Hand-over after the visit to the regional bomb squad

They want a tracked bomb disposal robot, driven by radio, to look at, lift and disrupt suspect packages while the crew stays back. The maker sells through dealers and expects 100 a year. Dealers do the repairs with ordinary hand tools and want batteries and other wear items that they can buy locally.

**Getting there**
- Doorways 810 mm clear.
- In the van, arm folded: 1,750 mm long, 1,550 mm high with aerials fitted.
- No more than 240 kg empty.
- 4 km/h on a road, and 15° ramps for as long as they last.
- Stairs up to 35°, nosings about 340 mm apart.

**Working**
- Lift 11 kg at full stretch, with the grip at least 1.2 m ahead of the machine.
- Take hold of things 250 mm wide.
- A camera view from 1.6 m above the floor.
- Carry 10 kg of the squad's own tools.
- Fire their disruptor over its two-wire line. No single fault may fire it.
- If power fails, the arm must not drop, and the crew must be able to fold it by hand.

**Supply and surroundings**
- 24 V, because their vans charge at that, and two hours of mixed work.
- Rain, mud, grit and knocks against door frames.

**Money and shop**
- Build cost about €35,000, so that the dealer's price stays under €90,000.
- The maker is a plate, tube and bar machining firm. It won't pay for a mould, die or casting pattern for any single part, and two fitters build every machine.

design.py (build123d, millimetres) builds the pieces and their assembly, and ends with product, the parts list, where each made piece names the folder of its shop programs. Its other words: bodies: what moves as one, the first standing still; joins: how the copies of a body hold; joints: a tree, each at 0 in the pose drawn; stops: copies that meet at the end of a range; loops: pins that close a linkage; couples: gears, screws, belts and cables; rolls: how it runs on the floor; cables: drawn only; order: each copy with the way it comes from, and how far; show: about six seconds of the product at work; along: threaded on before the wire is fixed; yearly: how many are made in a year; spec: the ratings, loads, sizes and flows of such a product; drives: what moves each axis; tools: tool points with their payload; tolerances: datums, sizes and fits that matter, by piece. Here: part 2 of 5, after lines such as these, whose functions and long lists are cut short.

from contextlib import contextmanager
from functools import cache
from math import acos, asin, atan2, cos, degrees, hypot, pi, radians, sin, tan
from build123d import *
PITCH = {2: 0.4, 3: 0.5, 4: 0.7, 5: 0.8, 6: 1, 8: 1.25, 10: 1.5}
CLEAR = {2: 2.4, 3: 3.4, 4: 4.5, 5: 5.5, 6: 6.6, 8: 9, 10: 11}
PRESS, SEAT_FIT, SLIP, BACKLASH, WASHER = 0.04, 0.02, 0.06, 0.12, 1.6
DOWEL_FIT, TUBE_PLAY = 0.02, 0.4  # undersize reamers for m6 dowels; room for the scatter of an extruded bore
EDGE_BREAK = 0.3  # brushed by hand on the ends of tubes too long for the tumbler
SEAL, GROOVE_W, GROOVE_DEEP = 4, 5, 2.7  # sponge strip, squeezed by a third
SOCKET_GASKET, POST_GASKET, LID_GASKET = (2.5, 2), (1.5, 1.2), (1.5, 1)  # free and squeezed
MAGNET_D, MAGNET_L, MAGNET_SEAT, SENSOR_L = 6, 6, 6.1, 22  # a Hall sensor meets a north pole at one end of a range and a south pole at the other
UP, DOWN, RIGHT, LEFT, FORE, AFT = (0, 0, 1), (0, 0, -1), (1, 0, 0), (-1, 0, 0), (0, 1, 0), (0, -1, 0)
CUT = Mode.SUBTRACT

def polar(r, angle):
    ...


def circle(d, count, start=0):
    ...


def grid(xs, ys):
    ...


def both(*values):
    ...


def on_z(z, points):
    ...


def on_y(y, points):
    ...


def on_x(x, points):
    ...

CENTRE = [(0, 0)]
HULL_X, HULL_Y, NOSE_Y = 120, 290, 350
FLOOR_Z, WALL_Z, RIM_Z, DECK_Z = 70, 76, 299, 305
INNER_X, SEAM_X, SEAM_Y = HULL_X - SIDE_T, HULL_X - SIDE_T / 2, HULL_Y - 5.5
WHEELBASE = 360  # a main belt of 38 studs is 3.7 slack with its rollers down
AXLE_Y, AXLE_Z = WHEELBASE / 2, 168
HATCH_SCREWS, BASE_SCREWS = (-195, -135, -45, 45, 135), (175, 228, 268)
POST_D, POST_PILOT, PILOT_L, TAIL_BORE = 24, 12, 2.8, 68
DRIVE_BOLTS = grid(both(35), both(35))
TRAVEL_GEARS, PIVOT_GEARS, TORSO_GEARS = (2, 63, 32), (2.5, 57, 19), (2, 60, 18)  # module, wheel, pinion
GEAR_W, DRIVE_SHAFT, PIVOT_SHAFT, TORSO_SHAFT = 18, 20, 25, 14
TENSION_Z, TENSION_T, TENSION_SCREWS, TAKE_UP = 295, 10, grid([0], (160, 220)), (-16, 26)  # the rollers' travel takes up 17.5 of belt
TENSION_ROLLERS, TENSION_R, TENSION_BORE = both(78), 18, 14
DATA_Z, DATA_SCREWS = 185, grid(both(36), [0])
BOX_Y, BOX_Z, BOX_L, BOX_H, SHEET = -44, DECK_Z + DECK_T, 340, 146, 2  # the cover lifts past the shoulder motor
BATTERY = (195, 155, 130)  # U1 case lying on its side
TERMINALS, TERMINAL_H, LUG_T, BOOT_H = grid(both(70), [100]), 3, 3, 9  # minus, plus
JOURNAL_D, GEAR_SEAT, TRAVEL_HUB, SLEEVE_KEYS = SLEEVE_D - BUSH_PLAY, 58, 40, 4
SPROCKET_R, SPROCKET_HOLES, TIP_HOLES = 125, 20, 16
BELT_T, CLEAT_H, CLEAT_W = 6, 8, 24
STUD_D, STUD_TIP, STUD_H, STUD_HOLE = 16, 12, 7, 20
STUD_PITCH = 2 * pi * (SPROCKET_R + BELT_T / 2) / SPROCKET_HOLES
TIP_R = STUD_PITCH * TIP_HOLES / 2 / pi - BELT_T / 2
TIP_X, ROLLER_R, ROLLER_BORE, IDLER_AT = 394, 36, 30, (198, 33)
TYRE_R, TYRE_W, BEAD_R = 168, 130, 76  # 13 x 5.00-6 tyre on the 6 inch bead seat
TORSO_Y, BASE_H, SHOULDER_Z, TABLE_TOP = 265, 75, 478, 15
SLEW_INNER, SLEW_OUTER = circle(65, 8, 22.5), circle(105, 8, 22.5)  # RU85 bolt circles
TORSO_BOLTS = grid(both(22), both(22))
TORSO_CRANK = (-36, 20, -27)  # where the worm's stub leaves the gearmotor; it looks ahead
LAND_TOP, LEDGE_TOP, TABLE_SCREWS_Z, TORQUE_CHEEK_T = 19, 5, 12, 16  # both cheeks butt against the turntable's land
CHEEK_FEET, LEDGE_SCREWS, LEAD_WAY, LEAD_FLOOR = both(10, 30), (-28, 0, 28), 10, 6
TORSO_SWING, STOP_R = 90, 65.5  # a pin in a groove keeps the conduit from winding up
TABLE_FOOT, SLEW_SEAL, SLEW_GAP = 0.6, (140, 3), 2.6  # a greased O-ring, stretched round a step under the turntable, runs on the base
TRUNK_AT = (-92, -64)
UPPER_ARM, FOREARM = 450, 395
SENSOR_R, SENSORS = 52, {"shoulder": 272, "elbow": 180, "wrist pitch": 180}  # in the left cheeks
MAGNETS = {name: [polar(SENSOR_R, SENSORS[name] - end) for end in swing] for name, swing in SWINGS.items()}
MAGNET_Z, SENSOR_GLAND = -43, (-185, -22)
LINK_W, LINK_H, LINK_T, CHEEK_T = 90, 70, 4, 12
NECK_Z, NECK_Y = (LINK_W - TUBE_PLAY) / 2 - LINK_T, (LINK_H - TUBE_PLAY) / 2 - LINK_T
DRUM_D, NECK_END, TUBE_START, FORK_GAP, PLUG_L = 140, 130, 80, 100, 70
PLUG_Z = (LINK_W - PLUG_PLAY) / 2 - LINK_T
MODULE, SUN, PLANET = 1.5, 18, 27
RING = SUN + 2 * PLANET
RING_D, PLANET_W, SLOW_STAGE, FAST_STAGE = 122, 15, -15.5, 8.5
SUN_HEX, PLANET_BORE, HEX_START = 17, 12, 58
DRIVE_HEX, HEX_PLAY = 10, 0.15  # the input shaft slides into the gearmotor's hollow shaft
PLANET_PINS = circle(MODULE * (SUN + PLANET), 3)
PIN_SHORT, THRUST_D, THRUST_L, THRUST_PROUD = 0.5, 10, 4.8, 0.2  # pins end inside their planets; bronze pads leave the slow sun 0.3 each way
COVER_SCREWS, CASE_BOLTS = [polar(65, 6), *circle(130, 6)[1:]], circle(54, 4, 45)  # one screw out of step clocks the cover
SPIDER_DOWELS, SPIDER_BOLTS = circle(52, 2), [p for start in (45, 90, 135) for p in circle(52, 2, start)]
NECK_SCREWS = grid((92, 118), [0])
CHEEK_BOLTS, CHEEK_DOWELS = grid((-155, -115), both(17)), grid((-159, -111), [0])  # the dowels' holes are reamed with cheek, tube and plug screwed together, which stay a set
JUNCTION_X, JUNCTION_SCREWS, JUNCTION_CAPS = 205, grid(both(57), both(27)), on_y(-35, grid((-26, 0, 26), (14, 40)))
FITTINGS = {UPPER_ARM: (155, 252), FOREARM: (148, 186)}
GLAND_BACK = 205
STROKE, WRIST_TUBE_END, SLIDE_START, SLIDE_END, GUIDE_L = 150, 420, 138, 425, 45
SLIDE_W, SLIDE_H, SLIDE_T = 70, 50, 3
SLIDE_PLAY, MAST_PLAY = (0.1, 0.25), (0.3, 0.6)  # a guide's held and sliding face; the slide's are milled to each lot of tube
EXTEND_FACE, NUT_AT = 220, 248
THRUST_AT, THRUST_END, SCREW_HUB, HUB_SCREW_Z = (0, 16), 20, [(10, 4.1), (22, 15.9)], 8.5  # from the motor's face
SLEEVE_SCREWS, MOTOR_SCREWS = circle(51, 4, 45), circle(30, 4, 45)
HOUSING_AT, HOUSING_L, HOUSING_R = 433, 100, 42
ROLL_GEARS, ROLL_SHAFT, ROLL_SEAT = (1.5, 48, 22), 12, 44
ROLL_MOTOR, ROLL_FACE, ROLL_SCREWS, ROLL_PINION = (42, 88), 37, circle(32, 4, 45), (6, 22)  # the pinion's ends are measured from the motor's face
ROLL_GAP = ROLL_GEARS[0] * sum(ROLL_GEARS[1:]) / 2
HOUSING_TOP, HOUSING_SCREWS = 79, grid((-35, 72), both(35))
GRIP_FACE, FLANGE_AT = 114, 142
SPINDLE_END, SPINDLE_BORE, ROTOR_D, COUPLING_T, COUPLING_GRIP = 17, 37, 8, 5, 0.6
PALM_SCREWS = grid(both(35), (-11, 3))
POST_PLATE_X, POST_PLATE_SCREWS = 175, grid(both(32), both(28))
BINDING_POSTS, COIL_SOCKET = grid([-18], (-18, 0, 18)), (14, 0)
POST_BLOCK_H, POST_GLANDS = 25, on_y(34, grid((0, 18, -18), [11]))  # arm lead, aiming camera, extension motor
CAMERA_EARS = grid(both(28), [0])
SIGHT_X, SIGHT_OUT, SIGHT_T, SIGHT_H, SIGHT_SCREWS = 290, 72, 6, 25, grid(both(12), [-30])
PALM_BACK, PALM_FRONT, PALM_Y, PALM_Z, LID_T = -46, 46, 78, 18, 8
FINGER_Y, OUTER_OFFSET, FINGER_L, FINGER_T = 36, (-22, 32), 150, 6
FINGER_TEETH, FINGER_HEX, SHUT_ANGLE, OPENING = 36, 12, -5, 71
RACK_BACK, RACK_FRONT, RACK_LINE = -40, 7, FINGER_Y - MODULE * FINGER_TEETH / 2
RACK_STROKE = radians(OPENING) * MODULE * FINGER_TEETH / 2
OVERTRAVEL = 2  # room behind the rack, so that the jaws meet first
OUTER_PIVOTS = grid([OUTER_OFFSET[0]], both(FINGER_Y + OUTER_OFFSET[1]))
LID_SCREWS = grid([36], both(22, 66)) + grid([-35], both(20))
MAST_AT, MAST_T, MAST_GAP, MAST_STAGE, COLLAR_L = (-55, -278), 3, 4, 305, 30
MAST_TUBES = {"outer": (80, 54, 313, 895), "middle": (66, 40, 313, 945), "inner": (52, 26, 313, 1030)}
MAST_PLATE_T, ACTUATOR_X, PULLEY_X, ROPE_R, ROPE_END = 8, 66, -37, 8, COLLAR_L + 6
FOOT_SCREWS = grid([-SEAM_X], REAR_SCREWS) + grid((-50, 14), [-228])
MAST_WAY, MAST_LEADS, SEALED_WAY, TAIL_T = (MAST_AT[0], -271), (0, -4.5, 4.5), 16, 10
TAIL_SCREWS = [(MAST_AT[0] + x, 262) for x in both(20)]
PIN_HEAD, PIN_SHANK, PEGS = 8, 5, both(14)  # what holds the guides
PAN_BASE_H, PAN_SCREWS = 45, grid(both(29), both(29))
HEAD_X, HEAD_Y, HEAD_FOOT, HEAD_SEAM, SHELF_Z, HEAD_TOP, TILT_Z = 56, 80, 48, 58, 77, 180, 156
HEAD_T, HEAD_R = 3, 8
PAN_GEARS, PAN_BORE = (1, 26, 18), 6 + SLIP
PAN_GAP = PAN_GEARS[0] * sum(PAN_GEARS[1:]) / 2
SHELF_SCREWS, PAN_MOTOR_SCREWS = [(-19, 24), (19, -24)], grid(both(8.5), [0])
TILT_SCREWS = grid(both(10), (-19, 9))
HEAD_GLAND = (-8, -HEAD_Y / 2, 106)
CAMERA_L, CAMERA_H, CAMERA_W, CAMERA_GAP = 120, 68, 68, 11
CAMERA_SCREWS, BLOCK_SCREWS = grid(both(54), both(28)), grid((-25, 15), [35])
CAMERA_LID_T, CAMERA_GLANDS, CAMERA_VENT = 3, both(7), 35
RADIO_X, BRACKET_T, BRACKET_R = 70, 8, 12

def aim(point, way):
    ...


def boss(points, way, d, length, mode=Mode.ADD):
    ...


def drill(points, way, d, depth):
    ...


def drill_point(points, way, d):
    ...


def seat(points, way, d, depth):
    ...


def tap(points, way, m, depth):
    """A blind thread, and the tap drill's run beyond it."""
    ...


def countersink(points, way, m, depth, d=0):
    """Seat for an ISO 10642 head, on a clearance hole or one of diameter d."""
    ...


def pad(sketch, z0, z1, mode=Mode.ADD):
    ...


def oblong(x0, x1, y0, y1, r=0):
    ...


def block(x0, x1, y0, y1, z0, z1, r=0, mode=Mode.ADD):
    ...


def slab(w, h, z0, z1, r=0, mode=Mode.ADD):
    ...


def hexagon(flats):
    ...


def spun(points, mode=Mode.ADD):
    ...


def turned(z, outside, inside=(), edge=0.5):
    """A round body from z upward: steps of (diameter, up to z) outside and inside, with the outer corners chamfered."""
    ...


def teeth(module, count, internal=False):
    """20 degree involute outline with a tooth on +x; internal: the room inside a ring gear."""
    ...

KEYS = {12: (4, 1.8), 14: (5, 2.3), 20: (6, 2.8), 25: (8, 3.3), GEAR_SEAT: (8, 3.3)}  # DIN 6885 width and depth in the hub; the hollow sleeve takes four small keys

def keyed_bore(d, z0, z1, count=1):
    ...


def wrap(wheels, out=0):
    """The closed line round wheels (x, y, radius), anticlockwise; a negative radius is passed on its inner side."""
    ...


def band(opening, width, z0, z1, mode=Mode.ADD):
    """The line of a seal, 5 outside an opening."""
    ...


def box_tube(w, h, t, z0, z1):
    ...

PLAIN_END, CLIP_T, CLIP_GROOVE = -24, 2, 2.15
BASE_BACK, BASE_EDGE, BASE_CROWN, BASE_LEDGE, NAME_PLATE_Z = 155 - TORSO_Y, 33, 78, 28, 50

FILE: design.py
def make_torso_base():
    with BuildPart() as p:
        with BuildSketch(Plane.XZ.offset(-BASE_BACK)):
            Polygon((-HULL_X, 0), (HULL_X, 0), (HULL_X, BASE_EDGE), (BASE_CROWN, BASE_H), (-BASE_CROWN, BASE_H), (-HULL_X, BASE_EDGE), align=None)
        extrude(amount=NOSE_Y - TORSO_Y - BASE_BACK, dir=FORE)
        block(-76, 76, BASE_BACK + 8, 76, 0, 46, 16, CUT)  # gear chamber
        seat([(0, 0, BASE_H)], DOWN, 120.2, 15)
        drill([(0, 0, BASE_H)], DOWN, 92, 30)
        with BuildSketch(Plane.XY.offset(BASE_H)):
            SlotArc(Edge.make_three_point_arc(*[polar(STOP_R, 90 + a) for a in (-TORSO_SWING, 0, TORSO_SWING)]), 8.4)
        extrude(amount=-5.5, mode=CUT)
        drill(on_z(BASE_H - 15, SLEW_OUTER), DOWN, 5, 15)
        feet = [(x, y - TORSO_Y) for x, y in grid(both(SEAM_X), BASE_SCREWS)]
        for x, y in feet:
            block(x - 9 - 12 * (x < 0), x + 9 + 12 * (x > 0), y - 9, y + 9, BASE_LEDGE, BASE_H, 8.5, CUT)
        drill(on_z(0, feet), UP, CLEAR[6], BASE_LEDGE)
        block(-HULL_X - 20, TRUNK_AT[0] + 14, TRUNK_AT[1] - 14, TRUNK_AT[1] + 14, 44, BASE_H, 12, CUT)
        drill([(*TRUNK_AT, 0)], UP, 14.5, 44)
        drill([(*TRUNK_AT, 44)], DOWN, 16, 12)  # M16 x 1.5
        tap([(x, NOSE_Y - TORSO_Y, NAME_PLATE_Z) for x, _ in DATA_SCREWS], AFT, 3, 7)
    return p.part


def make_torso_gear():
    with BuildPart() as p:
        turned(0, [(76, 50), (55 - SLIP, 53)], edge=0)
        pad(teeth(*TORSO_GEARS[:2]), 0, GEAR_W)
        drill([(0, 0, 0)], UP, 48, 53)
        drill(on_z(0, SLEW_INNER), UP, CLEAR[5], 50)
    return p.part


def make_torso_pinion():
    with BuildPart() as p:
        pad(teeth(*TORSO_GEARS[::2]), 0, 20)
        keyed_bore(TORSO_SHAFT, 0, 20)
    return p.part


CHEEK_SCREWS = grid([-(LINK_W + TORQUE_CHEEK_T) / 2], CHEEK_FEET)
SHOULDER_H = SHOULDER_Z - DECK_Z - BASE_H


def make_turntable():
    with BuildPart() as p:
        turned(-3, [(55 - SLIP, 0), (76, TABLE_FOOT), (SLEW_SEAL[0] + 2, SLEW_GAP), (149, TABLE_TOP), (120, LAND_TOP)])
        block(-80, -LINK_W / 2, -80, 80, TABLE_TOP, LAND_TOP, mode=CUT)
        block(LINK_W / 2, 80, -80, 80, LEDGE_TOP, LAND_TOP, mode=CUT)
        drill(on_z(0, SLEW_INNER), UP, CLEAR[5], LAND_TOP)
        drill(on_z(TABLE_SCREWS_Z, SLEW_INNER), UP, 9.5, LAND_TOP)
        drill([(0, STOP_R, 0)], UP, 8 - DOWEL_FIT, TABLE_TOP)
        countersink(on_z(TABLE_FOOT, CHEEK_SCREWS), UP, 8, TABLE_TOP)
        tap(on_x(LINK_W / 2, grid(LEDGE_SCREWS, [TABLE_SCREWS_Z])), LEFT, 6, 15)
        drill([(0, 0, -3)], UP, LEAD_WAY, LAND_TOP)  # the shoulder motor's lead comes up on the axis
        drill([(0, 0, LEAD_FLOOR)], UP, 20, LAND_TOP)
        block(-6, 6, -80, 0, LEAD_FLOOR, LAND_TOP, mode=CUT)
    return p.part


def cheek_eye(driven, t=CHEEK_T):
    """The right cheek carries the gear case, the left one takes the torque from the spider."""
    if driven:
        drill([(0, 0, 0)], UP, 24, t)
        drill(on_z(0, CASE_BOLTS), UP, CLEAR[5], t)
    else:
        drill([(0, 0, 0)], UP, 20, t)
        drill(on_z(0, SPIDER_BOLTS), UP, CLEAR[8], t)
        drill(on_z(0, SPIDER_DOWELS), UP, 10.05, t)


def torso_cheek(driven):
    t, drop = (CHEEK_T, SHOULDER_H - LEDGE_TOP) if driven else (TORQUE_CHEEK_T, SHOULDER_H - TABLE_TOP)
    with BuildPart() as p:
        with BuildSketch() as s:
            Circle(50)
            Rectangle(84, drop, align=(Align.CENTER, Align.MAX))
            fillet(s.vertices().filter_by(lambda v: 1 - drop < v.Y < -1), 20)
        extrude(amount=t)
        cheek_eye(driven, t)
        if driven:
            drill(on_z(0, grid(LEDGE_SCREWS, [TABLE_SCREWS_Z - SHOULDER_H])), UP, CLEAR[6], t)
        else:
            tap(on_y(-drop, grid(CHEEK_FEET, [t / 2])), FORE, 8, 20)
            drill([(*polar(SENSOR_R, SENSORS["shoulder"]), 0)], UP, 8, t)
    return p.part


def link_cheek(driven):
    with BuildPart() as p:
        with BuildSketch() as s:
            Circle(50)
            RectangleRounded(FORK_GAP + PLUG_L, LINK_H - 2 * LINK_T, 6, align=(Align.MAX, Align.CENTER))
            fillet(s.vertices().filter_by(lambda v: -50 < v.X < -1), 60)
        extrude(amount=CHEEK_T)
        cheek_eye(driven)
        drill(on_z(0, CHEEK_BOLTS), UP, CLEAR[8], CHEEK_T)
        if not driven:
            seat(on_z(0, CHEEK_DOWELS), UP, 10 + DOWEL_FIT, CHEEK_T)
            drill([(*polar(SENSOR_R, SENSORS["elbow"]), 0)], UP, 8, CHEEK_T)
    return p.part


def make_left_torso_cheek():
    return torso_cheek(False)


def make_right_torso_cheek():
    return torso_cheek(True)


def make_left_link_cheek():
    return link_cheek(False)


def make_right_link_cheek():
    return link_cheek(True)


# ---------------------------------------------------------------- pitch joints and links
RING_LOW, RING_TOP, RING_SHRINK = -17, 24, 0.08
RING_PINS, RING_PIN_L, RING_GROOVE = circle(RING_D + 2, 4, 47.5), 55, 8.05  # round keys, half in the drum and half behind a tooth of the ring
FACE_RING_Z = NECK_Z - 0.8
DRUM_BEARINGS, O_RING_Z = (-39, 25.5), -35


def make_drum():
    with BuildPart() as p:
        with BuildSketch() as s:
            Circle(DRUM_D / 2)
            Rectangle(NECK_END, 2 * NECK_Y, align=(Align.MIN, Align.CENTER))
            fillet(s.vertices().filter_by(lambda v: 1 < v.X < NECK_END - 1), 12)
            chamfer(s.vertices().group_by(Axis.X)[-1], 1)
        extrude(amount=NECK_Z, both=True)
        seat([(0, 0, -NECK_Z)], UP, RING_D, NECK_Z + RING_TOP)
        seat([(0, 0, RING_TOP)], UP, 90 - SEAT_FIT, DRUM_BEARINGS[1] + 10 - RING_TOP)  # 6814 bearing
        drill([(0, 0, NECK_Z)], DOWN, 78, 6)  # lip seal
        tap(on_z(-NECK_Z, COVER_SCREWS), UP, 4, 10)
        tap(on_x(NECK_END, SLEEVE_SCREWS), LEFT, 3, 9.5)
        for s in (-1, 1):
            tap(on_y(s * NECK_Y, NECK_SCREWS), (0, -s, 0), 8, 18)
        drill(on_z(NECK_Z, RING_PINS), DOWN, 8 - DOWEL_FIT, RING_PIN_L + 1)
        spun([(52, FACE_RING_Z), (56.5, FACE_RING_Z), (56.5, NECK_Z), (52, NECK_Z)], CUT)  # ring on the right face
    return p.part


SCALE_T, SCALE_W, SCALE_ARC, SCALE_AT, SCALE_TICKS, TICK_L = 0.8, 70, 80, 65, (24, 44, 66), 60


def make_pose_scale():
    """Its ticks mark the wrist's pose for loading, for stairs and for stowing."""
    with BuildPart() as p:
        with BuildSketch(Plane.XZ):
            with Locations(((DRUM_D + SCALE_T) / 2, 0)):
                Rectangle(SCALE_T, SCALE_W)
        revolve(axis=Axis.Z, revolution_arc=SCALE_ARC)
        with Locations(*[Rot(0, 0, tick) * Pos(DRUM_D / 2 + SCALE_T, 0) for tick in SCALE_TICKS]):
            Box(0.6, 0.4, TICK_L, mode=CUT)
    return p.part


def make_drum_cover():
    spigot, shelf, end = RING_D - 0.1, DRUM_BEARINGS[0] + 10, RING_LOW - 0.2  # its skirt keeps the ring gear in
    with BuildPart() as p:
        turned(-44.5, [(DRUM_D, -NECK_Z), (spigot, O_RING_Z - 1.6), (RING_D - 4, O_RING_Z + 1.6), (spigot, end)], [(78, DRUM_BEARINGS[0]), (90 - SEAT_FIT, shelf), (RING_D - 7, end)], 0.3)
        countersink(on_z(-44.5, COVER_SCREWS), UP, 4, 4)
        drill(on_z(shelf, sorted(set(sum(MAGNETS.values(), [])))), DOWN, MAGNET_SEAT, shelf - MAGNET_Z)  # each joint takes two
    return p.part


def make_ring_gear():
    with BuildPart() as p:
        turned(RING_LOW, [(RING_D + RING_SHRINK, RING_TOP)], edge=0.3)
        pad(teeth(MODULE, RING, True), RING_LOW, RING_TOP, CUT)
        drill(on_z(RING_TOP, RING_PINS), DOWN, RING_GROOVE, RING_TOP - RING_LOW)
    return p.part


def make_spider():
    with BuildPart() as p:
        turned(-LINK_W / 2 - 6, [(20 - SLIP, -LINK_W / 2), (70, DRUM_BEARINGS[0] + 10), (76, -28), (90, SLOW_STAGE - 0.5)])
        drill(on_z(SLOW_STAGE - 0.5, PLANET_PINS), DOWN, 10 - DOWEL_FIT, 11)
        drill([(0, 0, SLOW_STAGE - 0.5)], DOWN, THRUST_D - DOWEL_FIT, THRUST_L - THRUST_PROUD)
        drill(on_z(-LINK_W / 2, SPIDER_DOWELS), UP, 10 - DOWEL_FIT, 13)
        tap(on_z(-LINK_W / 2, SPIDER_BOLTS), UP, 8, 12)
    return p.part


def make_input_boss():
    with BuildPart() as p:
        turned(RING_TOP, [(76, DRUM_BEARINGS[1]), (70, LINK_W / 2)], [(24, 37), (28 - SEAT_FIT, LINK_W / 2)])  # 6001 bearing
        tap(on_z(LINK_W / 2, CASE_BOLTS), DOWN, 5, 15)
    return p.part


def make_input_shaft():
    with BuildPart() as p:
        turned(FAST_STAGE, [(16, 37), (12.01, 46), (11.8, HEX_START)], edge=0)
        pad(teeth(MODULE, SUN), FAST_STAGE, FAST_STAGE + PLANET_W)
        pad(hexagon(DRIVE_HEX - HEX_PLAY), HEX_START, 115)  # driven by the gearmotor's hollow shaft
        drill([(0, 0, FAST_STAGE)], UP, THRUST_D - DOWEL_FIT, THRUST_L - THRUST_PROUD)
    return p.part


def make_carrier():
    with BuildPart() as p:
        turned(0, [(88, 8)])
        pad(hexagon(SUN_HEX), 0, 8, CUT)
        drill(on_z(0, PLANET_PINS), UP, 10 - DOWEL_FIT, 8)
    return p.part


def make_sun():
    with BuildPart() as p:
        pad(teeth(MODULE, SUN), SLOW_STAGE, 0)
        pad(hexagon(SUN_HEX + PRESS), 0, 8)
    return p.part


def make_thrust_pad():
    with BuildPart() as p:
        turned(0, [(THRUST_D - DOWEL_FIT + PRESS, THRUST_L)], edge=0.3)
    return p.part


def make_planet():
    with BuildPart() as p:
        pad(teeth(MODULE, PLANET), 0, PLANET_W)
        seat([(0, 0, PLANET_W)], DOWN, PLANET_BORE, PLANET_W)
    return p.part


def link_tube(end):
    extrude(Plane.YZ.offset(TUBE_START) * oblong(-LINK_H / 2, LINK_H / 2, -LINK_W / 2, LINK_W / 2, LINK_T), end - TUBE_START)
    block(TUBE_START, end, LINK_T - LINK_H / 2, LINK_H / 2 - LINK_T, LINK_T - LINK_W / 2, LINK_W / 2 - LINK_T, mode=CUT)
    drill(on_y(-LINK_H / 2, NECK_SCREWS), FORE, CLEAR[8], LINK_H)


def forked_tube(length):
    link_tube(length - FORK_GAP)
    drill([(length + x, y, -LINK_W / 2) for x, y in CHEEK_BOLTS], UP, CLEAR[8], LINK_W)
    drill([(length + x, y, -LINK_W / 2) for x, y in CHEEK_DOWELS], UP, 10 + DOWEL_FIT, LINK_T)
    drill(on_z(-LINK_W / 2, grid(FITTINGS[length], [0])), UP, 16, LINK_T)  # M16 x 1.5
    drill([(length - GLAND_BACK, 0, LINK_W / 2)], DOWN, 16, LINK_T)
    drill([(length + SENSOR_GLAND[0], SENSOR_GLAND[1], -LINK_W / 2)], UP, 8, LINK_T)


def make_upper_arm_tube():
    with BuildPart() as p:
        forked_tube(UPPER_ARM)
        with Locations((JUNCTION_X, 0)):
            drill(on_y(-LINK_H / 2, JUNCTION_SCREWS), FORE, 4, LINK_T)
            drill(on_y(-LINK_H / 2, CENTRE), FORE, 24, LINK_T)
    return p.part


def make_forearm_tube():
    with BuildPart() as p:
        forked_tube(FOREARM)
    return p.part


def make_tube_plug():
    with BuildPart() as p:
        block(-FORK_GAP - PLUG_L, -FORK_GAP, -NECK_Y, NECK_Y, -PLUG_Z, PLUG_Z, 1)
        drill([(-FORK_GAP - PLUG_L / 2, 0, PLUG_Z)], DOWN, 25, 2 * PLUG_Z)
        seat(on_z(-PLUG_Z, CHEEK_DOWELS), UP, 10 - DOWEL_FIT, 13)
        drill_point(on_z(13 - PLUG_Z, CHEEK_DOWELS), UP, 9.7)
        for s in (-1, 1):
            tap(on_z(s * PLUG_Z, CHEEK_BOLTS), (0, 0, -s), 8, 17)
    return p.part


def make_junction_box():
    with BuildPart() as p:
        slab(130, 70, 0, 56, 6)
        slab(104, 62, 0, 52, 11, CUT)
        drill(on_z(0, JUNCTION_SCREWS), UP, CLEAR[4], 20)
        drill(on_z(56, JUNCTION_SCREWS), DOWN, 8.5, 40)
        drill(JUNCTION_CAPS, FORE, 16, 4)  # M16 x 1.5
    return p.part


# ---------------------------------------------------------------- wrist and gripper: z along the wrist, x up
FRONT_GUIDE_AT, WRIST_GLAND = WRIST_TUBE_END - GUIDE_L, (NECK_END + 4, -LINK_H / 2, -34)


def make_wrist_tube():
    with BuildPart() as p:
        link_tube(WRIST_TUBE_END)
        chamfer([e for end in (0, -1) for e in p.faces().sort_by(Axis.X)[end].outer_wire().edges()], EDGE_BREAK)
        drill(on_z(-LINK_W / 2, grid([FRONT_GUIDE_AT + GUIDE_L / 2], PEGS)), UP, 4, LINK_W)
        with Locations((POST_PLATE_X, 0)):
            drill(on_y(LINK_H / 2, POST_PLATE_SCREWS), AFT, 4, LINK_T)
        drill([WRIST_GLAND], FORE, 8, LINK_T)  # extension motor's lead
        drill([(SIGHT_X + x, LINK_H / 2, -y) for x, y in SIGHT_SCREWS], AFT, 4, LINK_T)
    return p.part


def make_post_block():
    with BuildPart() as p:
        slab(76, 68, 0, POST_BLOCK_H, 4)
        slab(56, 50, 0, POST_BLOCK_H - 5, 5.5, CUT)
        drill(on_z(0, POST_PLATE_SCREWS), UP, CLEAR[4], POST_BLOCK_H)
        drill(on_z(POST_BLOCK_H, BINDING_POSTS), DOWN, 8, 5)  # for the posts' nylon bodies
        drill([(*COIL_SOCKET, POST_BLOCK_H)], DOWN, 16, 5)  # M16 x 1.5
        drill(POST_GLANDS[:1], AFT, 16, 9)  # M16 x 1.5
        drill(POST_GLANDS[1:], AFT, 8, 9)
    return p.part


def make_post_gasket():
    with BuildPart() as p:
        slab(76, 68, 0, POST_GASKET[0], 4)
        slab(56, 50, 0, POST_GASKET[0], 5.5, CUT)
        drill(on_z(0, POST_PLATE_SCREWS), UP, CLEAR[4], POST_GASKET[0])
    return p.part


def make_camera_mount():
    with BuildPart() as p:
        block(-20, 20, -SIGHT_OUT - 14, -21, 0, SIGHT_T, 6)
        drill(on_z(0, SIGHT_SCREWS), UP, CLEAR[4], SIGHT_T)
        drill([(0, -SIGHT_OUT, 0)], UP, 6, SIGHT_T)
    return p.part


def guide(w, h, gap, length, play, peg=0):
    """An acetal collar round a w x h tube: held in the mouth of the tube outside it by the tips of screws of size peg, or riding on pins in its own tube's tail."""
    out, room = play if peg else play[::-1]
    slab(w + 2 * gap - out, h + 2 * gap - out, 0, length, 1)
    slab(w + room, h + room, 0, length, 3 + play[1] / 2, CUT)
    drill(on_y(-h / 2 - gap, grid(PEGS, [length / 2])), FORE, (peg or PIN_HEAD) + 0.2, h + 2 * gap)


def make_guide_pin():
    with BuildPart() as p:
        turned(-3, [(PIN_SHANK + PRESS, 0), (PIN_HEAD, 3.2)], edge=0.3)
    return p.part


def make_front_guide():
    with BuildPart() as p:
        guide(SLIDE_H, SLIDE_W, 6, GUIDE_L, SLIDE_PLAY, 4)
    return p.part


def make_rear_guide():
    with BuildPart() as p:
        guide(SLIDE_H, SLIDE_W, 6, GUIDE_L, SLIDE_PLAY)
        for x, y in grid(both(LINK_H / 2 - LINK_T + 3), both(29)):  # grooves 2 deep pass the screw tips of post block and camera mount
            block(x - 5, x + 5, y - 6.5, y + 6.5, 0, GUIDE_L, 3.3, CUT)
    return p.part


NUT_L, NUT_SCREWS = 20, grid([0], both(16))
SPIGOT_L, SPIGOT_EDGE = 60, 12  # two rows of screws bear the gripper's overhang
SLIDE_SCREWS = (NUT_AT + NUT_L / 2, SLIDE_END - SPIGOT_EDGE, SLIDE_END - SPIGOT_L + SPIGOT_EDGE)
SLIDE_STOPS = [(0, FRONT_GUIDE_AT - STROKE - PIN_HEAD / 2)]


def make_slide_tube():
    with BuildPart() as p:
        box_tube(SLIDE_H, SLIDE_W, SLIDE_T, SLIDE_START, SLIDE_END)
        drill(on_y(-SLIDE_W / 2, grid(PEGS, [SLIDE_START + GUIDE_L / 2]) + SLIDE_STOPS), FORE, PIN_SHANK, SLIDE_W)
        for s in (-1, 1):
            countersink(on_y(s * SLIDE_W / 2, grid(both(14), SLIDE_SCREWS)), (0, -s, 0), 4, SLIDE_T)
    return p.part


def slide_plug(z0, z1, rows):
    w = SLIDE_W - 2 * SLIDE_T - TUBE_PLAY
    slab(SLIDE_H - 2 * SLIDE_T - TUBE_PLAY, w, z0, z1, 1)
    for s in (-1, 1):
        tap(on_y(s * w / 2, grid(both(14), rows)), (0, -s, 0), 4, 11)


def make_nut_block():
    with BuildPart() as p:
        slide_plug(0, NUT_L, [SLIDE_SCREWS[0] - NUT_AT])
        seat([(0, 0, NUT_L)], DOWN, 20, NUT_L)
        tap(on_z(NUT_L, NUT_SCREWS), DOWN, 4, 13)
    return p.part


def make_motor_sleeve():
    with BuildPart() as p:
        turned(NECK_END - EXTEND_FACE, [(60, SLIDE_START - EXTEND_FACE), (42, 25)], [(37, 0), (24.2, THRUST_END), (0, 25)])  # two needle thrust bearings
        drill([(0, 0, 25)], DOWN, 12, 25 - THRUST_END)
        countersink(on_z(25, MOTOR_SCREWS), DOWN, 3, 25)
        countersink(on_z(SLIDE_START - EXTEND_FACE, SLEEVE_SCREWS), DOWN, 3, 8)
        drill([(0, -30, NECK_END + 4 - EXTEND_FACE)], FORE, 5.5, 13)
    return p.part


def housing_outline(z0, z1):
    block(-HOUSING_R, HOUSING_TOP, -HOUSING_R, HOUSING_R, z0, z1, 6)


def make_wrist_adaptor():
    with BuildPart() as p:
        housing_outline(SLIDE_END - HOUSING_AT, 0)
        slide_plug(SLIDE_END - SPIGOT_L - HOUSING_AT, SLIDE_END - HOUSING_AT, [z - HOUSING_AT for z in SLIDE_SCREWS[1:]])
        drill([(0, 0, 0)], DOWN, 22, HOUSING_AT - SLIDE_END + SPIGOT_L)
        drill([(-HOUSING_R, 0, -4)], RIGHT, CLEAR[4], 21)
        drill([(-HOUSING_R, 0, -4)], RIGHT, 4, HOUSING_R)  # the slip ring's set screw
        drill(on_z(0, HOUSING_SCREWS), DOWN, CLEAR[5], 8)
    return p.part


WRIST_SOCKET, ARM_CAMERA_AT = 16, 68


def make_wrist_housing():
    with BuildPart() as p:
        housing_outline(0, HOUSING_L)
        pad(Face(wrap([(0, 0, 39), *[(ROLL_GAP + 9, y, 10.5) for y in both(9)]])), 0, 32, CUT)  # gear chamber
        drill([(0, 0, 0)], UP, 53, HOUSING_L)
        seat([(0, 0, 32)], UP, 58 - SEAT_FIT, 7)  # two 6809 bearings
        seat([(0, 0, HOUSING_L)], DOWN, 58 - SEAT_FIT, 7)
        drill([(ROLL_GAP, 0, HOUSING_L)], DOWN, ROLL_MOTOR[0] + 0.5, HOUSING_L - ROLL_FACE)
        with Locations((ROLL_GAP, 0)):
            drill([(0, 0, 32)], UP, 21, ROLL_FACE - 32)
            countersink(on_z(32, ROLL_SCREWS), UP, 4, ROLL_FACE - 32)
        tap(on_z(0, HOUSING_SCREWS), UP, 5, 14)
        tap(on_z(HOUSING_L, HOUSING_SCREWS), DOWN, 5, 12)
        drill([(HOUSING_TOP, 0, WRIST_SOCKET)], LEFT, 16, 9)  # M16 x 1.5
        tap([(HOUSING_TOP, y, ARM_CAMERA_AT) for y, _ in CAMERA_EARS], LEFT, 4, 8)
    return p.part


def make_wrist_cover():
    with BuildPart() as p:
        housing_outline(0, 6)
        drill([(0, 0, 0)], UP, 51, 6)
        drill([(ROLL_GAP, 0, 0)], UP, ROLL_MOTOR[0] + 0.5, 6)
        drill(on_z(0, HOUSING_SCREWS), UP, CLEAR[5], 6)
    return p.part


def make_roll_spindle():
    with BuildPart() as p:
        turned(SPINDLE_END, [(ROLL_SEAT + 0.08, 31.5), (45, HOUSING_L), (49, 108), (54, FLANGE_AT - 8), (84, FLANGE_AT)], [(SPINDLE_BORE, GRIP_FACE), (24.2, GRIP_FACE + THRUST_END), (0, FLANGE_AT)])  # two needle thrust bearings
        drill([(0, 0, FLANGE_AT)], DOWN, 13, 8)
        countersink(on_z(FLANGE_AT, MOTOR_SCREWS), DOWN, 3, FLANGE_AT - GRIP_FACE)
        drill([(z, y, FLANGE_AT) for y, z in PALM_SCREWS], DOWN, CLEAR[5], 8)
    return p.part


def make_coupling_disc():
    """The roll spindle turns the slip ring's rotor through this rubber disc, which takes up their run-out."""
    with BuildPart() as p:
        boss([(0, 0, 0)], UP, SPINDLE_BORE + COUPLING_GRIP, COUPLING_T)
        drill([(0, 0, 0)], UP, ROTOR_D + 0.1, COUPLING_T)
    return p.part


def make_roll_gear():
    with BuildPart() as p:
        pad(teeth(*ROLL_GEARS[:2]), 0, 14)
        boss([(0, 0, 14)], UP, 49, 1)
        seat([(0, 0, 15)], DOWN, ROLL_SEAT, 15)
        drill([(0, 0, 15)], DOWN, 45.2, 0.8)
    return p.part


def d_shape(d):
    """Section of a motor shaft with its flat."""
    with BuildSketch() as s:
        Circle(d / 2)
        with Locations((d - d / 8, 0)):
            Rectangle(d, d, mode=CUT)
    return s.sketch


def make_roll_pinion():
    with BuildPart() as p:
        pad(teeth(*ROLL_GEARS[::2]), *ROLL_PINION)
        keyed_bore(ROLL_SHAFT, *ROLL_PINION)
    return p.part


GRIP_THREAD = (30, 84)


def make_grip_screw():
    with BuildPart() as p:
        turned(1, [*SCREW_HUB, (10, 26), (8, GRIP_THREAD[0]), (10, GRIP_THREAD[1])], [(8, 13), (0, GRIP_THREAD[1])])
        drill([(11, 0, HUB_SCREW_Z)], LEFT, 4, 9)
    return p.part


def palm_pivots(z, depth):
    drill(on_z(z, grid([0], both(FINGER_Y))), UP, 14, depth)
    drill(on_z(z, OUTER_PIVOTS), UP, 8.05, depth)

def make_palm():
    top = PALM_Z - LID_T
    with BuildPart() as p:
        block(PALM_BACK, PALM_FRONT, -PALM_Y, PALM_Y, -PALM_Z, top, 3)
        drill(on_z(top, grid([0], both(FINGER_Y))), DOWN, 60, 19)
        block(RACK_BACK - OVERTRAVEL, RACK_FRONT + RACK_STROKE, -10.6, 10.6, -9, top, 3.2, CUT)
        palm_pivots(-PALM_Z, 2 * PALM_Z)
        tap(on_z(top, LID_SCREWS), DOWN, 4, 10)
        drill([(PALM_BACK, 0, 0)], RIGHT, 11, 5)
        tap(on_x(PALM_BACK, PALM_SCREWS), RIGHT, 5, 9.5)
    return p.part


def make_palm_lid():
    with BuildPart() as p:
        block(PALM_BACK, PALM_FRONT, -PALM_Y, PALM_Y, 0, LID_T, 3)
        palm_pivots(0, LID_T)
        countersink(on_z(LID_T, LID_SCREWS), DOWN, 4, LID_T)
    return p.part


def make_grip_rack():
    step, slope = pi * MODULE, tan(radians(20))
    half = step / 4 + BACKLASH / 2
    with BuildPart() as p:
        with BuildSketch(Plane.XY.offset(-8.9)):
            add(oblong(RACK_BACK, RACK_FRONT, -RACK_LINE - MODULE, RACK_LINE + MODULE, 3.4))
            with Locations(*[Location(((k + 0.5) * step, s * RACK_LINE, 0), 90 - 90 * s) for k in range(-9, 2) for s in (-1, 1)]):
                Polygon(*[(s * (half + h * MODULE * slope), h * MODULE) for s, h in ((-1, -1.25), (1, -1.25), (1, 1.1), (-1, 1.1))], align=None, mode=CUT)
        extrude(amount=18.8)
        drill([(RACK_BACK, 0, 0)], RIGHT, 10, 22)
        drill([(RACK_FRONT, 0, 0)], LEFT, 10.5, 25)
    return p.part


LINK_Z = PALM_Z + 0.3


def make_finger_gear():
    with BuildPart() as p:
        pad(teeth(MODULE, FINGER_TEETH), -8.8, 9.8)
        boss([(0, 0, -LINK_Z)], UP, 14 - SLIP, 2 * LINK_Z)
        pad(hexagon(FINGER_HEX + PRESS), 0.2 - LINK_Z - FINGER_T, LINK_Z + FINGER_T - 0.2)
        for s in (-1, 1):
            tap([(0, 0, s * (LINK_Z + FINGER_T - 0.2))], (0, 0, -s), 4, 10)
    return p.part


def finger_link(width):
    pad(Face(wrap([(0, 0, width / 2), (FINGER_L, 0, width / 2)])), 0, FINGER_T)
    drill([(FINGER_L, 0, 0)], UP, 8 - DOWEL_FIT, FINGER_T)


def make_inner_link():
    with BuildPart() as p:
        finger_link(28)
        pad(hexagon(FINGER_HEX), 0, FINGER_T, CUT)
    return p.part


def make_outer_link():
    with BuildPart() as p:
        finger_link(18)
        drill([(0, 0, 0)], UP, 8 - DOWEL_FIT, FINGER_T)
    return p.part


def make_pivot_cap():
    with BuildPart() as p:
        turned(0, [(18, 3.5)])
        countersink([(0, 0, 3.5)], DOWN, 4, 3.5)
    return p.part


LINK_OUT = LINK_Z + FINGER_T


def make_link_pin():
    with BuildPart() as p:
        turned(0.1 - LINK_OUT, [(8.01, LINK_OUT - 0.1)], edge=0.3)
        for s in (-1, 1):
            tap([(0, 0, s * (LINK_OUT - 0.1))], (0, 0, -s), 5, 11)
    return p.part


PAD_L, PAD_T, JAW_L = 26, 2, 122
JAW_FACE = PAD_T - FINGER_Y - FINGER_L * sin(radians(SHUT_ANGLE))
JAW_LINE = [(30, JAW_FACE), (59, 0), (88, JAW_FACE), (JAW_L, JAW_FACE)]


def make_jaw():
    with BuildPart() as p:
        with BuildSketch() as s:
            Polygon((-14, -12), (-4, JAW_FACE), *JAW_LINE, (JAW_L, -11), (92, -9), (59, 16), (28, -5), (14, 6), (-14, 44), (-32, 44), (-35, 26), align=None)
            fillet(s.vertices().filter_by(lambda v: v.X < JAW_L - 1), 7)
            with Locations((0, 0), OUTER_OFFSET):
                Circle(8.05 / 2, mode=CUT)
        extrude(amount=PALM_Z, both=True)
    return p.part


def make_jaw_pad():
    with BuildPart() as p:
        slab(PAD_L, 2 * PALM_Z - 1, 0, PAD_T, 1)
    return p.part


# ---------------------------------------------------------------- mast and head
def mast_pins(stage):
    """Pins that carry a stage's tail guide, and those that stop it under the mouth guide of the stage outside it."""
    mouth = MAST_TUBES[{"middle": "outer", "inner": "middle"}[stage]][3] - COLLAR_L - MAST_TUBES[stage][2]
    return grid(PEGS, [COLLAR_L / 2]), [(0, mouth - MAST_STAGE - PIN_HEAD / 2)]


def mast_tube(stage):
    w, h, low, top = MAST_TUBES[stage]
    box_tube(w, h, MAST_T, 0, top - low)
    if stage != "outer":
        drill(on_y(-h / 2, sum(mast_pins(stage), [])), FORE, PIN_SHANK, h)
    if stage != "inner":
        drill(on_y(-h / 2, grid(PEGS, [top - low - COLLAR_L / 2])), FORE, 3, h)


MICROPHONE_AT, LOOP_Z = (-48, -MAST_TUBES["outer"][1] / 2, 505), 975


def make_outer_mast():
    with BuildPart() as p:
        mast_tube("outer")
        chamfer(p.faces().sort_by(Axis.Z)[-1].outer_wire().edges(), EDGE_BREAK)
    return p.part


def make_camera_lug():
    with BuildPart() as p:
        block(-10, -MAST_TUBES["outer"][0] / 2 - MICROPHONE_AT[0], -16, 16, -MAST_PLATE_T, 0, 2)
        drill([(0, 0, 0)], DOWN, 6, MAST_PLATE_T)
    return p.part


def make_middle_mast():
    with BuildPart() as p:
        mast_tube("middle")
    return p.part


def make_inner_mast():
    with BuildPart() as p:
        mast_tube("inner")
        drill([(0, -MAST_TUBES["inner"][1] / 2, LOOP_Z - MAST_TUBES["inner"][2])], FORE, SEALED_WAY, MAST_T)
        drill([(-MAST_TUBES["inner"][0] / 2, 0, ROPE_END)], RIGHT, 3, MAST_T)  # lifting rope
    return p.part


def mast_guide(stage, fixed):
    w, h = MAST_TUBES[stage][:2]
    with BuildPart() as p:
        guide(w, h, MAST_GAP, COLLAR_L, MAST_PLAY, 3 if fixed else 0)
        if stage == "inner" and fixed:
            block(-w / 2 - MAST_GAP, -w / 2 + 1, -3.5, 3.5, 0, COLLAR_L, mode=CUT)  # way for the lifting rope
    return p.part


def make_outer_mouth_guide():
    return mast_guide("middle", True)


def make_middle_tail_guide():
    return mast_guide("middle", False)


def make_middle_mouth_guide():
    return mast_guide("inner", True)


def make_inner_tail_guide():
    return mast_guide("inner", False)


def make_mast_foot():
    with BuildPart() as p:
        block(-HULL_X - MAST_AT[0], 82, -38, 62, 0, MAST_PLATE_T, 4)
        drill([(x - MAST_AT[0], y - MAST_AT[1], 0) for x, y in FOOT_SCREWS], UP, CLEAR[6], MAST_PLATE_T)
        block(-12, 12, -30, MAST_WAY[1] - MAST_AT[1] + 12, 0, MAST_PLATE_T, 11, CUT)  # way for the leads; it drains the mast behind the hull
        countersink([(ACTUATOR_X, 0, 0)], UP, 8, MAST_PLATE_T)
        countersink([(PULLEY_X - ROPE_R, 0, 0)], UP, 3, MAST_PLATE_T)  # seat of the lifting rope's ball end
    return p.part


def make_mast_tail():
    with BuildPart() as p:
        block(MAST_AT[0] - 40, MAST_AT[0] + 40, TAIL_SCREWS[0][1] - 17, DECK_Z, 0, TAIL_T, 2)
        drill(on_z(0, TAIL_SCREWS), UP, CLEAR[8], TAIL_T)
    return p.part


def make_mast_gusset():
    with BuildPart() as p:
        with BuildSketch():
            Polygon((6, 0), (33, 0), (33, 12), (8, 130), (0, 130), (0, 6), align=None)
        extrude(amount=BRACKET_T)
    return p.part


PULLEY_SCREW = (-52, 0)


def make_mast_yoke():
    w, h = MAST_TUBES["middle"][:2]
    with BuildPart() as p:
        block(-62, ACTUATOR_X + 18, -30, 30, 0, MAST_PLATE_T, 10)
        slab(w + 0.3, h + 0.3, 0, MAST_PLATE_T, MAST_T, CUT)
        drill([(ACTUATOR_X, 0, 0)], UP, CLEAR[8], MAST_PLATE_T)
        drill([(*PULLEY_SCREW, 0)], UP, 5, MAST_PLATE_T)
        drill([(PULLEY_X - ROPE_R, 0, 0)], UP, 4.2, MAST_PLATE_T)
    return p.part


def make_head_plate():
    with BuildPart() as p:
        block(-58, 78, -48, 48, 0, MAST_PLATE_T, 5)
        drill(on_z(0, PAN_SCREWS + grid([64], both(32))), UP, CLEAR[5], MAST_PLATE_T)
    return p.part


def make_pan_base():
    with BuildPart() as p:
        slab(72, 72, 0, PAN_BASE_H, 5)
        drill([(0, 0, 0)], UP, 56, 30)
        seat([(0, 0, PAN_BASE_H)], DOWN, 15, 15)
        tap(on_z(0, PAN_SCREWS), UP, 5, 14)
        drill([(0, -36, 16)], FORE, 16, 11)  # M16 x 1.5
    return p.part


def make_pan_spindle():
    with BuildPart() as p:
        turned(31, [(15 + PRESS, PAN_BASE_H), (17.5, HEAD_FOOT), (15, 65.8), (14 + PRESS, 74)], [(8, 74)], 0.3)
    return p.part


def make_pan_gear():
    with BuildPart() as p:
        boss([(0, 0, 0)], UP, 17.5, 2)
        pad(teeth(*PAN_GEARS[:2]), 2, 8)
        seat([(0, 0, 0)], UP, 14, 8)
    return p.part


def make_pan_pinion():
    with BuildPart() as p:
        pad(teeth(*PAN_GEARS[::2]), 0, 7)
        pad(d_shape(PAN_BORE), 0, 7, CUT)
    return p.part


def head_plug(z0, z1):
    slab(HEAD_X - 2 * HEAD_T - TUBE_PLAY, HEAD_Y - 2 * HEAD_T - TUBE_PLAY, z0, z1, HEAD_R - HEAD_T)


HEAD_SCREWS = (HEAD_SEAM + 6, HEAD_TOP - 5)


def make_head_base():
    with BuildPart() as p:
        slab(HEAD_X, HEAD_Y, HEAD_FOOT, HEAD_SEAM, HEAD_R)
        head_plug(HEAD_SEAM, SHELF_Z)
        slab(30, 68, 66, SHELF_Z, 12, CUT)  # gear chamber
        drill([(0, 0, HEAD_FOOT)], UP, 21, 20)
        seat([(0, 0, HEAD_FOOT)], UP, 24 - SEAT_FIT, 5)  # two 6802 bearings
        seat([(0, 0, 66)], DOWN, 24 - SEAT_FIT, 5)
        tap(on_z(SHELF_Z, SHELF_SCREWS), DOWN, 3, 7)
        for s in (-1, 1):
            tap([(s * ((HEAD_X - TUBE_PLAY) / 2 - HEAD_T), 0, HEAD_SCREWS[0])], (-s, 0, 0), 3, 6)
    return p.part


def make_head_shelf():
    with BuildPart() as p:
        slab(HEAD_X - 7, HEAD_Y - 7, 0, SHEET, 5)
        drill(on_z(0, SHELF_SCREWS), UP, CLEAR[3], SHEET)
        drill(on_z(0, grid([0], (-PAN_GAP, 0, PAN_GAP))), UP, 10, SHEET)
        with Locations(*grid([0], both(PAN_GAP))):
            drill(on_z(0, PAN_MOTOR_SCREWS), UP, CLEAR[2], SHEET)
    return p.part


def make_head_shell():
    with BuildPart() as p:
        slab(HEAD_X, HEAD_Y, HEAD_SEAM, HEAD_TOP, HEAD_R)
        slab(HEAD_X - 2 * HEAD_T, HEAD_Y - 2 * HEAD_T, HEAD_SEAM, HEAD_TOP, HEAD_R - HEAD_T, CUT)
        drill(on_x(-HEAD_X / 2, grid([0], HEAD_SCREWS)), RIGHT, CLEAR[3], HEAD_X)
        with Locations((HEAD_X / 2, 0, TILT_Z)):
            drill([(0, 0, 0)], LEFT, 14, HEAD_T)  # lip seal
            drill(on_x(0, TILT_SCREWS), LEFT, CLEAR[3], 3)
        drill([HEAD_GLAND], FORE, 8, HEAD_T)
    return p.part


def make_head_cap():
    with BuildPart() as p:
        slab(HEAD_X, HEAD_Y, 0, 6, HEAD_R)
        head_plug(-9, 0)
        slab(30, 62, -9, 0, 7, CUT)
        for s in (-1, 1):
            tap([(s * ((HEAD_X - TUBE_PLAY) / 2 - HEAD_T), 0, HEAD_SCREWS[1] - HEAD_TOP)], (-s, 0, 0), 3, 6)
    return p.part


LENS_Z, LAMP_X = 35, 20


def make_camera_case():
    """x looks ahead, y is up, z lies along the tilt axis."""
    with BuildPart() as p:
        slab(CAMERA_L, CAMERA_H, 0, CAMERA_W, 4)
        slab(CAMERA_L - 12, CAMERA_H - 10, 8, CAMERA_W, 16, CUT)
        boss([(0, 0, 0)], DOWN, 20, CAMERA_GAP - 1)
        drill([(0, 0, 1 - CAMERA_GAP)], UP, 8 + DOWEL_FIT, 20)
        drill([(10, 0, -5)], LEFT, 4, 8)
        tap(on_z(CAMERA_W, CAMERA_SCREWS), DOWN, 3, 7)
        drill([(CAMERA_L / 2, 0, LENS_Z)], LEFT, 34, 10)
        drill([(CAMERA_L / 2, 0, LENS_Z)], LEFT, 42, 3)
        drill([(LAMP_X, CAMERA_H / 2, LENS_Z)], AFT, 5, 5)
        drill(on_y(-CAMERA_H / 2, BLOCK_SCREWS), FORE, CLEAR[3], 5)
        drill(on_x(-CAMERA_L / 2, grid(CAMERA_GLANDS, [LENS_Z])), RIGHT, 8, 6)
        drill([(CAMERA_VENT, -CAMERA_H / 2, LENS_Z)], FORE, CLEAR[4], 5)
    return p.part


def make_camera_lid():
    with BuildPart() as p:
        slab(CAMERA_L, CAMERA_H, 0, CAMERA_LID_T, 4)
        drill(on_z(0, CAMERA_SCREWS), UP, CLEAR[3], CAMERA_LID_T)
    return p.part


def make_camera_gasket():  # closed-cell sponge
    with BuildPart() as p:
        slab(CAMERA_L, CAMERA_H, 0, LID_GASKET[0], 4)
        slab(CAMERA_L - 12, CAMERA_H - 10, 0, LID_GASKET[0], 16, CUT)
        drill(on_z(0, CAMERA_SCREWS), UP, CLEAR[3], LID_GASKET[0])
    return p.part


# ---------------------------------------------------------------- bought parts
HEADS = {  # head diameter by thread
    "Cap screw": ("ISO4762", {2: 3.8, 3: 5.5, 4: 7, 5: 8.5, 6: 10, 8: 13}),
    "Button screw": ("ISO7380", {3: 5.7, 4: 7.6, 5: 9.5, 6: 10.5, 8: 14}),
    "Sunk screw": ("ISO10642", {m: 2.24 * m for m in PITCH}),
    "Set screw": ("ISO4026", {m: m for m in PITCH}),
    "Hex screw": ("ISO4017", {5: 8}),
}
CAP, BUTTON, SUNK, SET, HEX = HEADS
BEARINGS = {6001: (12, 28, 8), 6004: (20, 42, 12), 6005: (25, 47, 12), 6802: (15, 24, 5), 6809: (45, 58, 7), 6814: (70, 90, 10), 16008: (TRAVEL_HUB, TAIL_BORE, 9)}


def make_screw(kind, m, length):
    r, head = m / 2, HEADS[kind][1][m] / 2
    top = {CAP: [(r, 0), (head, 0), (head, 0.9 * m), (0.9 * head, m)], BUTTON: [(r, 0), (head, 0), (0.9 * head, 0.22 * m), (0.42 * head, 0.55 * m)], SUNK: [(r, r - head), (head, 0)], SET: [(r, 0)]}[kind]
    with BuildPart() as p:
        spun([(0, -length), (r, -length), *top, (0, top[-1][1])])
        pad(hexagon(m * (0.8 if kind == CAP else 0.5 if kind == SET else 0.6)), top[-1][1] - 0.45 * m, top[-1][1], CUT)
    return p.part


def make_hex_screw(m, length):
    with BuildPart() as p:
        boss([(0, 0, 0)], DOWN, m, length)
        pad(hexagon(HEADS[HEX][1][m]), 0, 0.7 * m)
    return p.part


def make_flanged_screw():
    with BuildPart() as p:
        spun([(0, -25), (5, -25), (5, 0), (11, 0), (11, 2), (8, 2), (4.5, 5.5), (0, 5.5)])
        pad(hexagon(6), 1.5, 5.5, CUT)
    return p.part


def make_o_ring(bore, cord):
    with BuildPart() as p:
        Torus((bore + cord) / 2, cord / 2)
    return p.part


def make_circlip(d):
    with BuildPart() as p:
        turned(-CLIP_T, [(d + 9, 0)], [(d - 3, 0)], 0)
        block(0, d, -3, 3, -CLIP_T, 0, mode=CUT)
        drill(on_z(0, grid([d / 2 + 1], both(6))), DOWN, 2.5, CLIP_T)
    return p.part


def make_sponge_ring(opening):
    with BuildPart() as p:
        band(opening, SEAL, 0, SEAL)
    return p.part


def make_heat_pad():
    with BuildPart() as p:
        slab(64, 16, 0, 7)
    return p.part


def make_ring(bore, outside, width):
    with BuildPart() as p:
        turned(0, [(outside, width)], [(bore, width)], 0)
    return p.part


def make_race(number, outer):
    d, big, width = BEARINGS[number]
    split = d + 0.32 * (big - d)
    return make_ring(split + 0.4, big, width) if outer else make_ring(d, split, width)


def make_nut(m, flats, height):
    with BuildPart() as p:
        pad(hexagon(flats), 0, height)
        drill([(0, 0, 0)], UP, m, height)
    return p.part


def make_lock_nut():
    with BuildPart() as p:
        add(make_nut(6, 10, 5.2))
        turned(5.2, [(9, 7)], [(6, 7)], 0)
    return p.part


def make_key(length):
    with BuildPart() as p:
        with BuildSketch(Plane((0, 0, 0), UP, RIGHT)):
            SlotOverall(length, 8)
        extrude(amount=7)
    return p.part


def make_fitting(start, steps, bore=0, edge=0.5):
    """A round bought part, by its outside steps."""
    with BuildPart() as p:
        turned(start, steps, [(bore, steps[-1][1])], edge)
    return p.part


def make_tyre():
    half, crown = TYRE_W / 2, TYRE_R - 7
    with BuildPart() as p:
        with BuildSketch(Plane.XZ) as s:
            with BuildLine():
                for side in (-1, 1):
                    Polyline((BEAD_R + 10, side * 31), (BEAD_R - 1.6, side * 28), (BEAD_R - 1.6, side * 37), (80, side * 43.4), (89, side * 46.2))
                    ThreePointArc((89, side * 46.2), (124, side * half), (149, side * 55))
                    ThreePointArc((BEAD_R + 10, side * 31), (124, side * (half - 6)), (146, side * 49))
                ThreePointArc((149, -55), (crown, 0), (149, 55))
                ThreePointArc((146, -49), (crown - 7, 0), (146, 49))
            make_face()
        revolve(axis=Axis.Z)
        rows = [([(158, -8), (TYRE_R, -7), (TYRE_R, 7), (158, 8)], 0)]
        for side in (-1, 1):
            rows += [([(157, side * 14), (167, side * 15), (164, side * 31), (154, side * 32)], 7.5), ([(152, side * 37), (162, side * 39), (154, side * 58), (141, side * 64), (138, side * 59)], 0)]
        for section, start in rows:
            knob = Solid.revolve(Face(Wire.make_polygon(on_y(0, section))), 9, Axis.Z)
            with PolarLocations(0, 24, start - 4.5):
                add(knob)
    return p.part


SHORT_BELT = [(0, 0, SPROCKET_R), (TIP_X, 0, TIP_R), (*IDLER_AT, -ROLLER_R - BELT_T - CLEAT_H - 0.3)]
MAIN_BELT = [(0, 0, SPROCKET_R), (WHEELBASE, 0, SPROCKET_R), *[(AXLE_Y - y, TENSION_Z - AXLE_Z, TENSION_R) for y in TENSION_ROLLERS]]


def stud_places(wheels, turn):
    """Places on the pitch line, y inward, the first in the sprocket's rearmost hole."""
    line = wrap(wheels, BELT_T / 2)
    count = round(line.length / STUD_PITCH)
    first = line.param_at_point(polar(SPROCKET_R + BELT_T / 2, 180 + turn))
    return [Location(Plane(line.position_at(u), line.tangent_at(u), UP)) for u in [(first + k / count) % 1 for k in range(count)]]


def make_belt(wheels, lane, turn):
    half = (lane[1] - lane[0]) / 2
    with BuildPart() as p:
        with Locations(*stud_places(wheels, turn)):
            Box(CLEAT_W, BELT_T + CLEAT_H, 2 * half, align=(Align.CENTER, Align.MAX, Align.CENTER))
        pad(Face(wrap(wheels, BELT_T + CLEAT_H)), -half, half, Mode.INTERSECT)
        pad(Face(wrap(wheels, BELT_T), [wrap(wheels)]), -half, half)
        with Locations(*stud_places(wheels, turn)):
            with Locations(aim((0, BELT_T / 2 - 1, 0), FORE)):
                Cone(STUD_D / 2, STUD_TIP / 2, STUD_H + 1, align=(Align.CENTER, Align.CENTER, Align.MIN))
    return p.part


def make_release_pin():
    with BuildPart() as p:
        turned(-17, [(8, -15), (8.8, -12.7), (8, 20)], edge=0.3)
        extrude(Plane.XY.offset(15) * oblong(-4, 12, -10, 10, 4), 22)
    return p.part


def make_angle_gearmotor(offset, depth, motor_d, motor_l, shaft):
    with BuildPart() as p:
        block(-48, 48, -48, offset + motor_d / 2, -66, 0, 8)
        boss([(0, 0, 0)], UP, 40, 4)
        boss([(48, offset, -depth)], RIGHT, 40, 9)
        boss([(56, offset, -depth)], RIGHT, motor_d, motor_l)
        drill([(0, 0, 4)], DOWN, shaft + 5.1, 50)
        drill(on_z(0, DRIVE_BOLTS), DOWN, 8, 16)
    return p.part


def make_keyed_shaft(d, start, shoulder, end, keys=1):
    w, deep = KEYS[d]
    with BuildPart() as p:
        turned(start, [(d + 5, shoulder), (d + 0.03, end)])
        for k in range(keys):
            pad(Rot(0, 0, 360 * k / keys) * oblong(0, d / 2 + deep - 0.3, -w / 2, w / 2), shoulder + 1, end - 1)
    return p.part


def make_roll_output():
    with BuildPart() as p:
        add(make_keyed_shaft(ROLL_SHAFT, -10, ROLL_PINION[0], ROLL_PINION[1] - 0.3))
        drill([(0, 0, ROLL_PINION[1])], DOWN, 4, 10)
    return p.part


def make_torso_gearmotor():
    with BuildPart() as p:
        block(-36, 36, -36, 46, -52, 0, 8)
        boss([(0, 0, 0)], UP, 28, 3)
        boss([(36, 20, -27)], RIGHT, 50, 112)
        extrude(aim(TORSO_CRANK, LEFT) * hexagon(10), 12, dir=LEFT)  # the worm's crank stub, drawn in one with the unit as its gears aren't shown
        drill([(0, 0, 3)], DOWN, 19.1, 40)
        drill(on_z(0, TORSO_BOLTS), DOWN, 5, 14)
    return p.part


CASE_T, CASE_OFFSET, CASE_END = 50, -32, 138
WORM_AT = (30, CASE_OFFSET, 31)


def make_joint_gearmotor():
    with BuildPart() as p:
        boss([(0, 0, 0)], UP, 64, 8)
        block(-32, 32, CASE_OFFSET - 20, 32, 8, CASE_T, 7)
        for x, d, length in ((32, 40, 10), (40, 54, 10), (50, 50, 78), (128, 53, 10)):
            boss([(x, CASE_OFFSET, 31)], RIGHT, d, length)
        drill([(0, 0, 0)], UP, 22.1, CASE_T)
        drill([(0, 0, 24)], UP, 47.2, 14)
        drill([WORM_AT], LEFT, 16.1, 64)
        drill(on_z(0, CASE_BOLTS), UP, CLEAR[5], CASE_T)
    return p.part


def make_joint_output():
    with BuildPart() as p:
        turned(1, [(22, 24.1), (47, 37.9), (22, CASE_T)])
        pad(hexagon(DRIVE_HEX + 0.04), 0, CASE_T, CUT)
    return p.part


def make_joint_worm():
    with BuildPart() as p:
        turned(0.1, [(16, 63)])
        pad(hexagon(10), 63, 75)  # a 10 mm socket cranks a dead arm
    return p.part


def make_round_unit(d, length, shaft, m, screws):
    with BuildPart() as p:
        turned(-length, [(d, 0)])
        drill([(0, 0, 0)], DOWN, shaft + 0.1, 10.1)
        drill(on_z(0, screws), DOWN, m, 3 * m)
    return p.part


def make_d_shaft(d, length, plain=0.5):
    with BuildPart() as p:
        boss([(0, 0, -10)], UP, d, 10 + plain)
        pad(d_shape(d), 0, length)
    return p.part


def make_tilt_gearmotor():
    with BuildPart() as p:
        block(-16, 16, -32, 13, -22, 0, 3)
        boss([(0, -32, -13.5)], AFT, 24, 32)
        boss([(0, 0, -22)], DOWN, 22, 6)
        drill([(0, 0, 0)], DOWN, 8.1, 10.1)
        drill(on_z(0, TILT_SCREWS), DOWN, 3, 9)
    return p.part


def make_lead_screw():
    with BuildPart() as p:
        turned(1, [*SCREW_HUB, (10, 198)], [(8, 13), (0, 198)], 0)
        drill([(11, 0, HUB_SCREW_Z)], LEFT, 4, 9)
    return p.part


def make_lead_nut():
    with BuildPart() as p:
        boss([(0, 0, 0)], UP, 20 - SLIP, NUT_L)
        slab(22, 42, NUT_L, NUT_L + 5, 6)
        drill([(0, 0, 0)], UP, 10.1, NUT_L + 5)
        drill(on_z(NUT_L, NUT_SCREWS), UP, CLEAR[4], 5)
    return p.part


def make_grommet(d, t):
    return make_fitting(-1.5, [(d + 2, 0), (d, t), (d + 5, t + 2)], d - 4)


def make_sealing_grommet(t):
    with BuildPart() as p:
        turned(-1.5, [(SEALED_WAY + 1.6, 0), (SEALED_WAY, t), (SEALED_WAY + 5, t + 2)])
        drill(on_z(-1.5, grid(MAST_LEADS, [0])), UP, 3.5, t + 4)
    return p.part


def make_slew_ring(outer):
    with BuildPart() as p:
        turned(0, [(120 if outer else 84, 15)], [(85 if outer else 55, 15)])
        drill(on_z(0, SLEW_OUTER if outer else SLEW_INNER), UP, CLEAR[5] if outer else 5, 15)
        if outer:
            drill(on_z(15, SLEW_OUTER), DOWN, 9.5, 5.4)
    return p.part


def make_battery():
    with BuildPart() as p:
        block(-BATTERY[0] / 2, BATTERY[0] / 2, 0, BATTERY[1], 0, BATTERY[2], 3)
        chamfer(p.edges().filter_by(Plane.XY), 2)
        boss(on_y(0, TERMINALS), AFT, 16, TERMINAL_H)
        drill(on_y(-TERMINAL_H, TERMINALS), FORE, 6, 10)
    return p.part
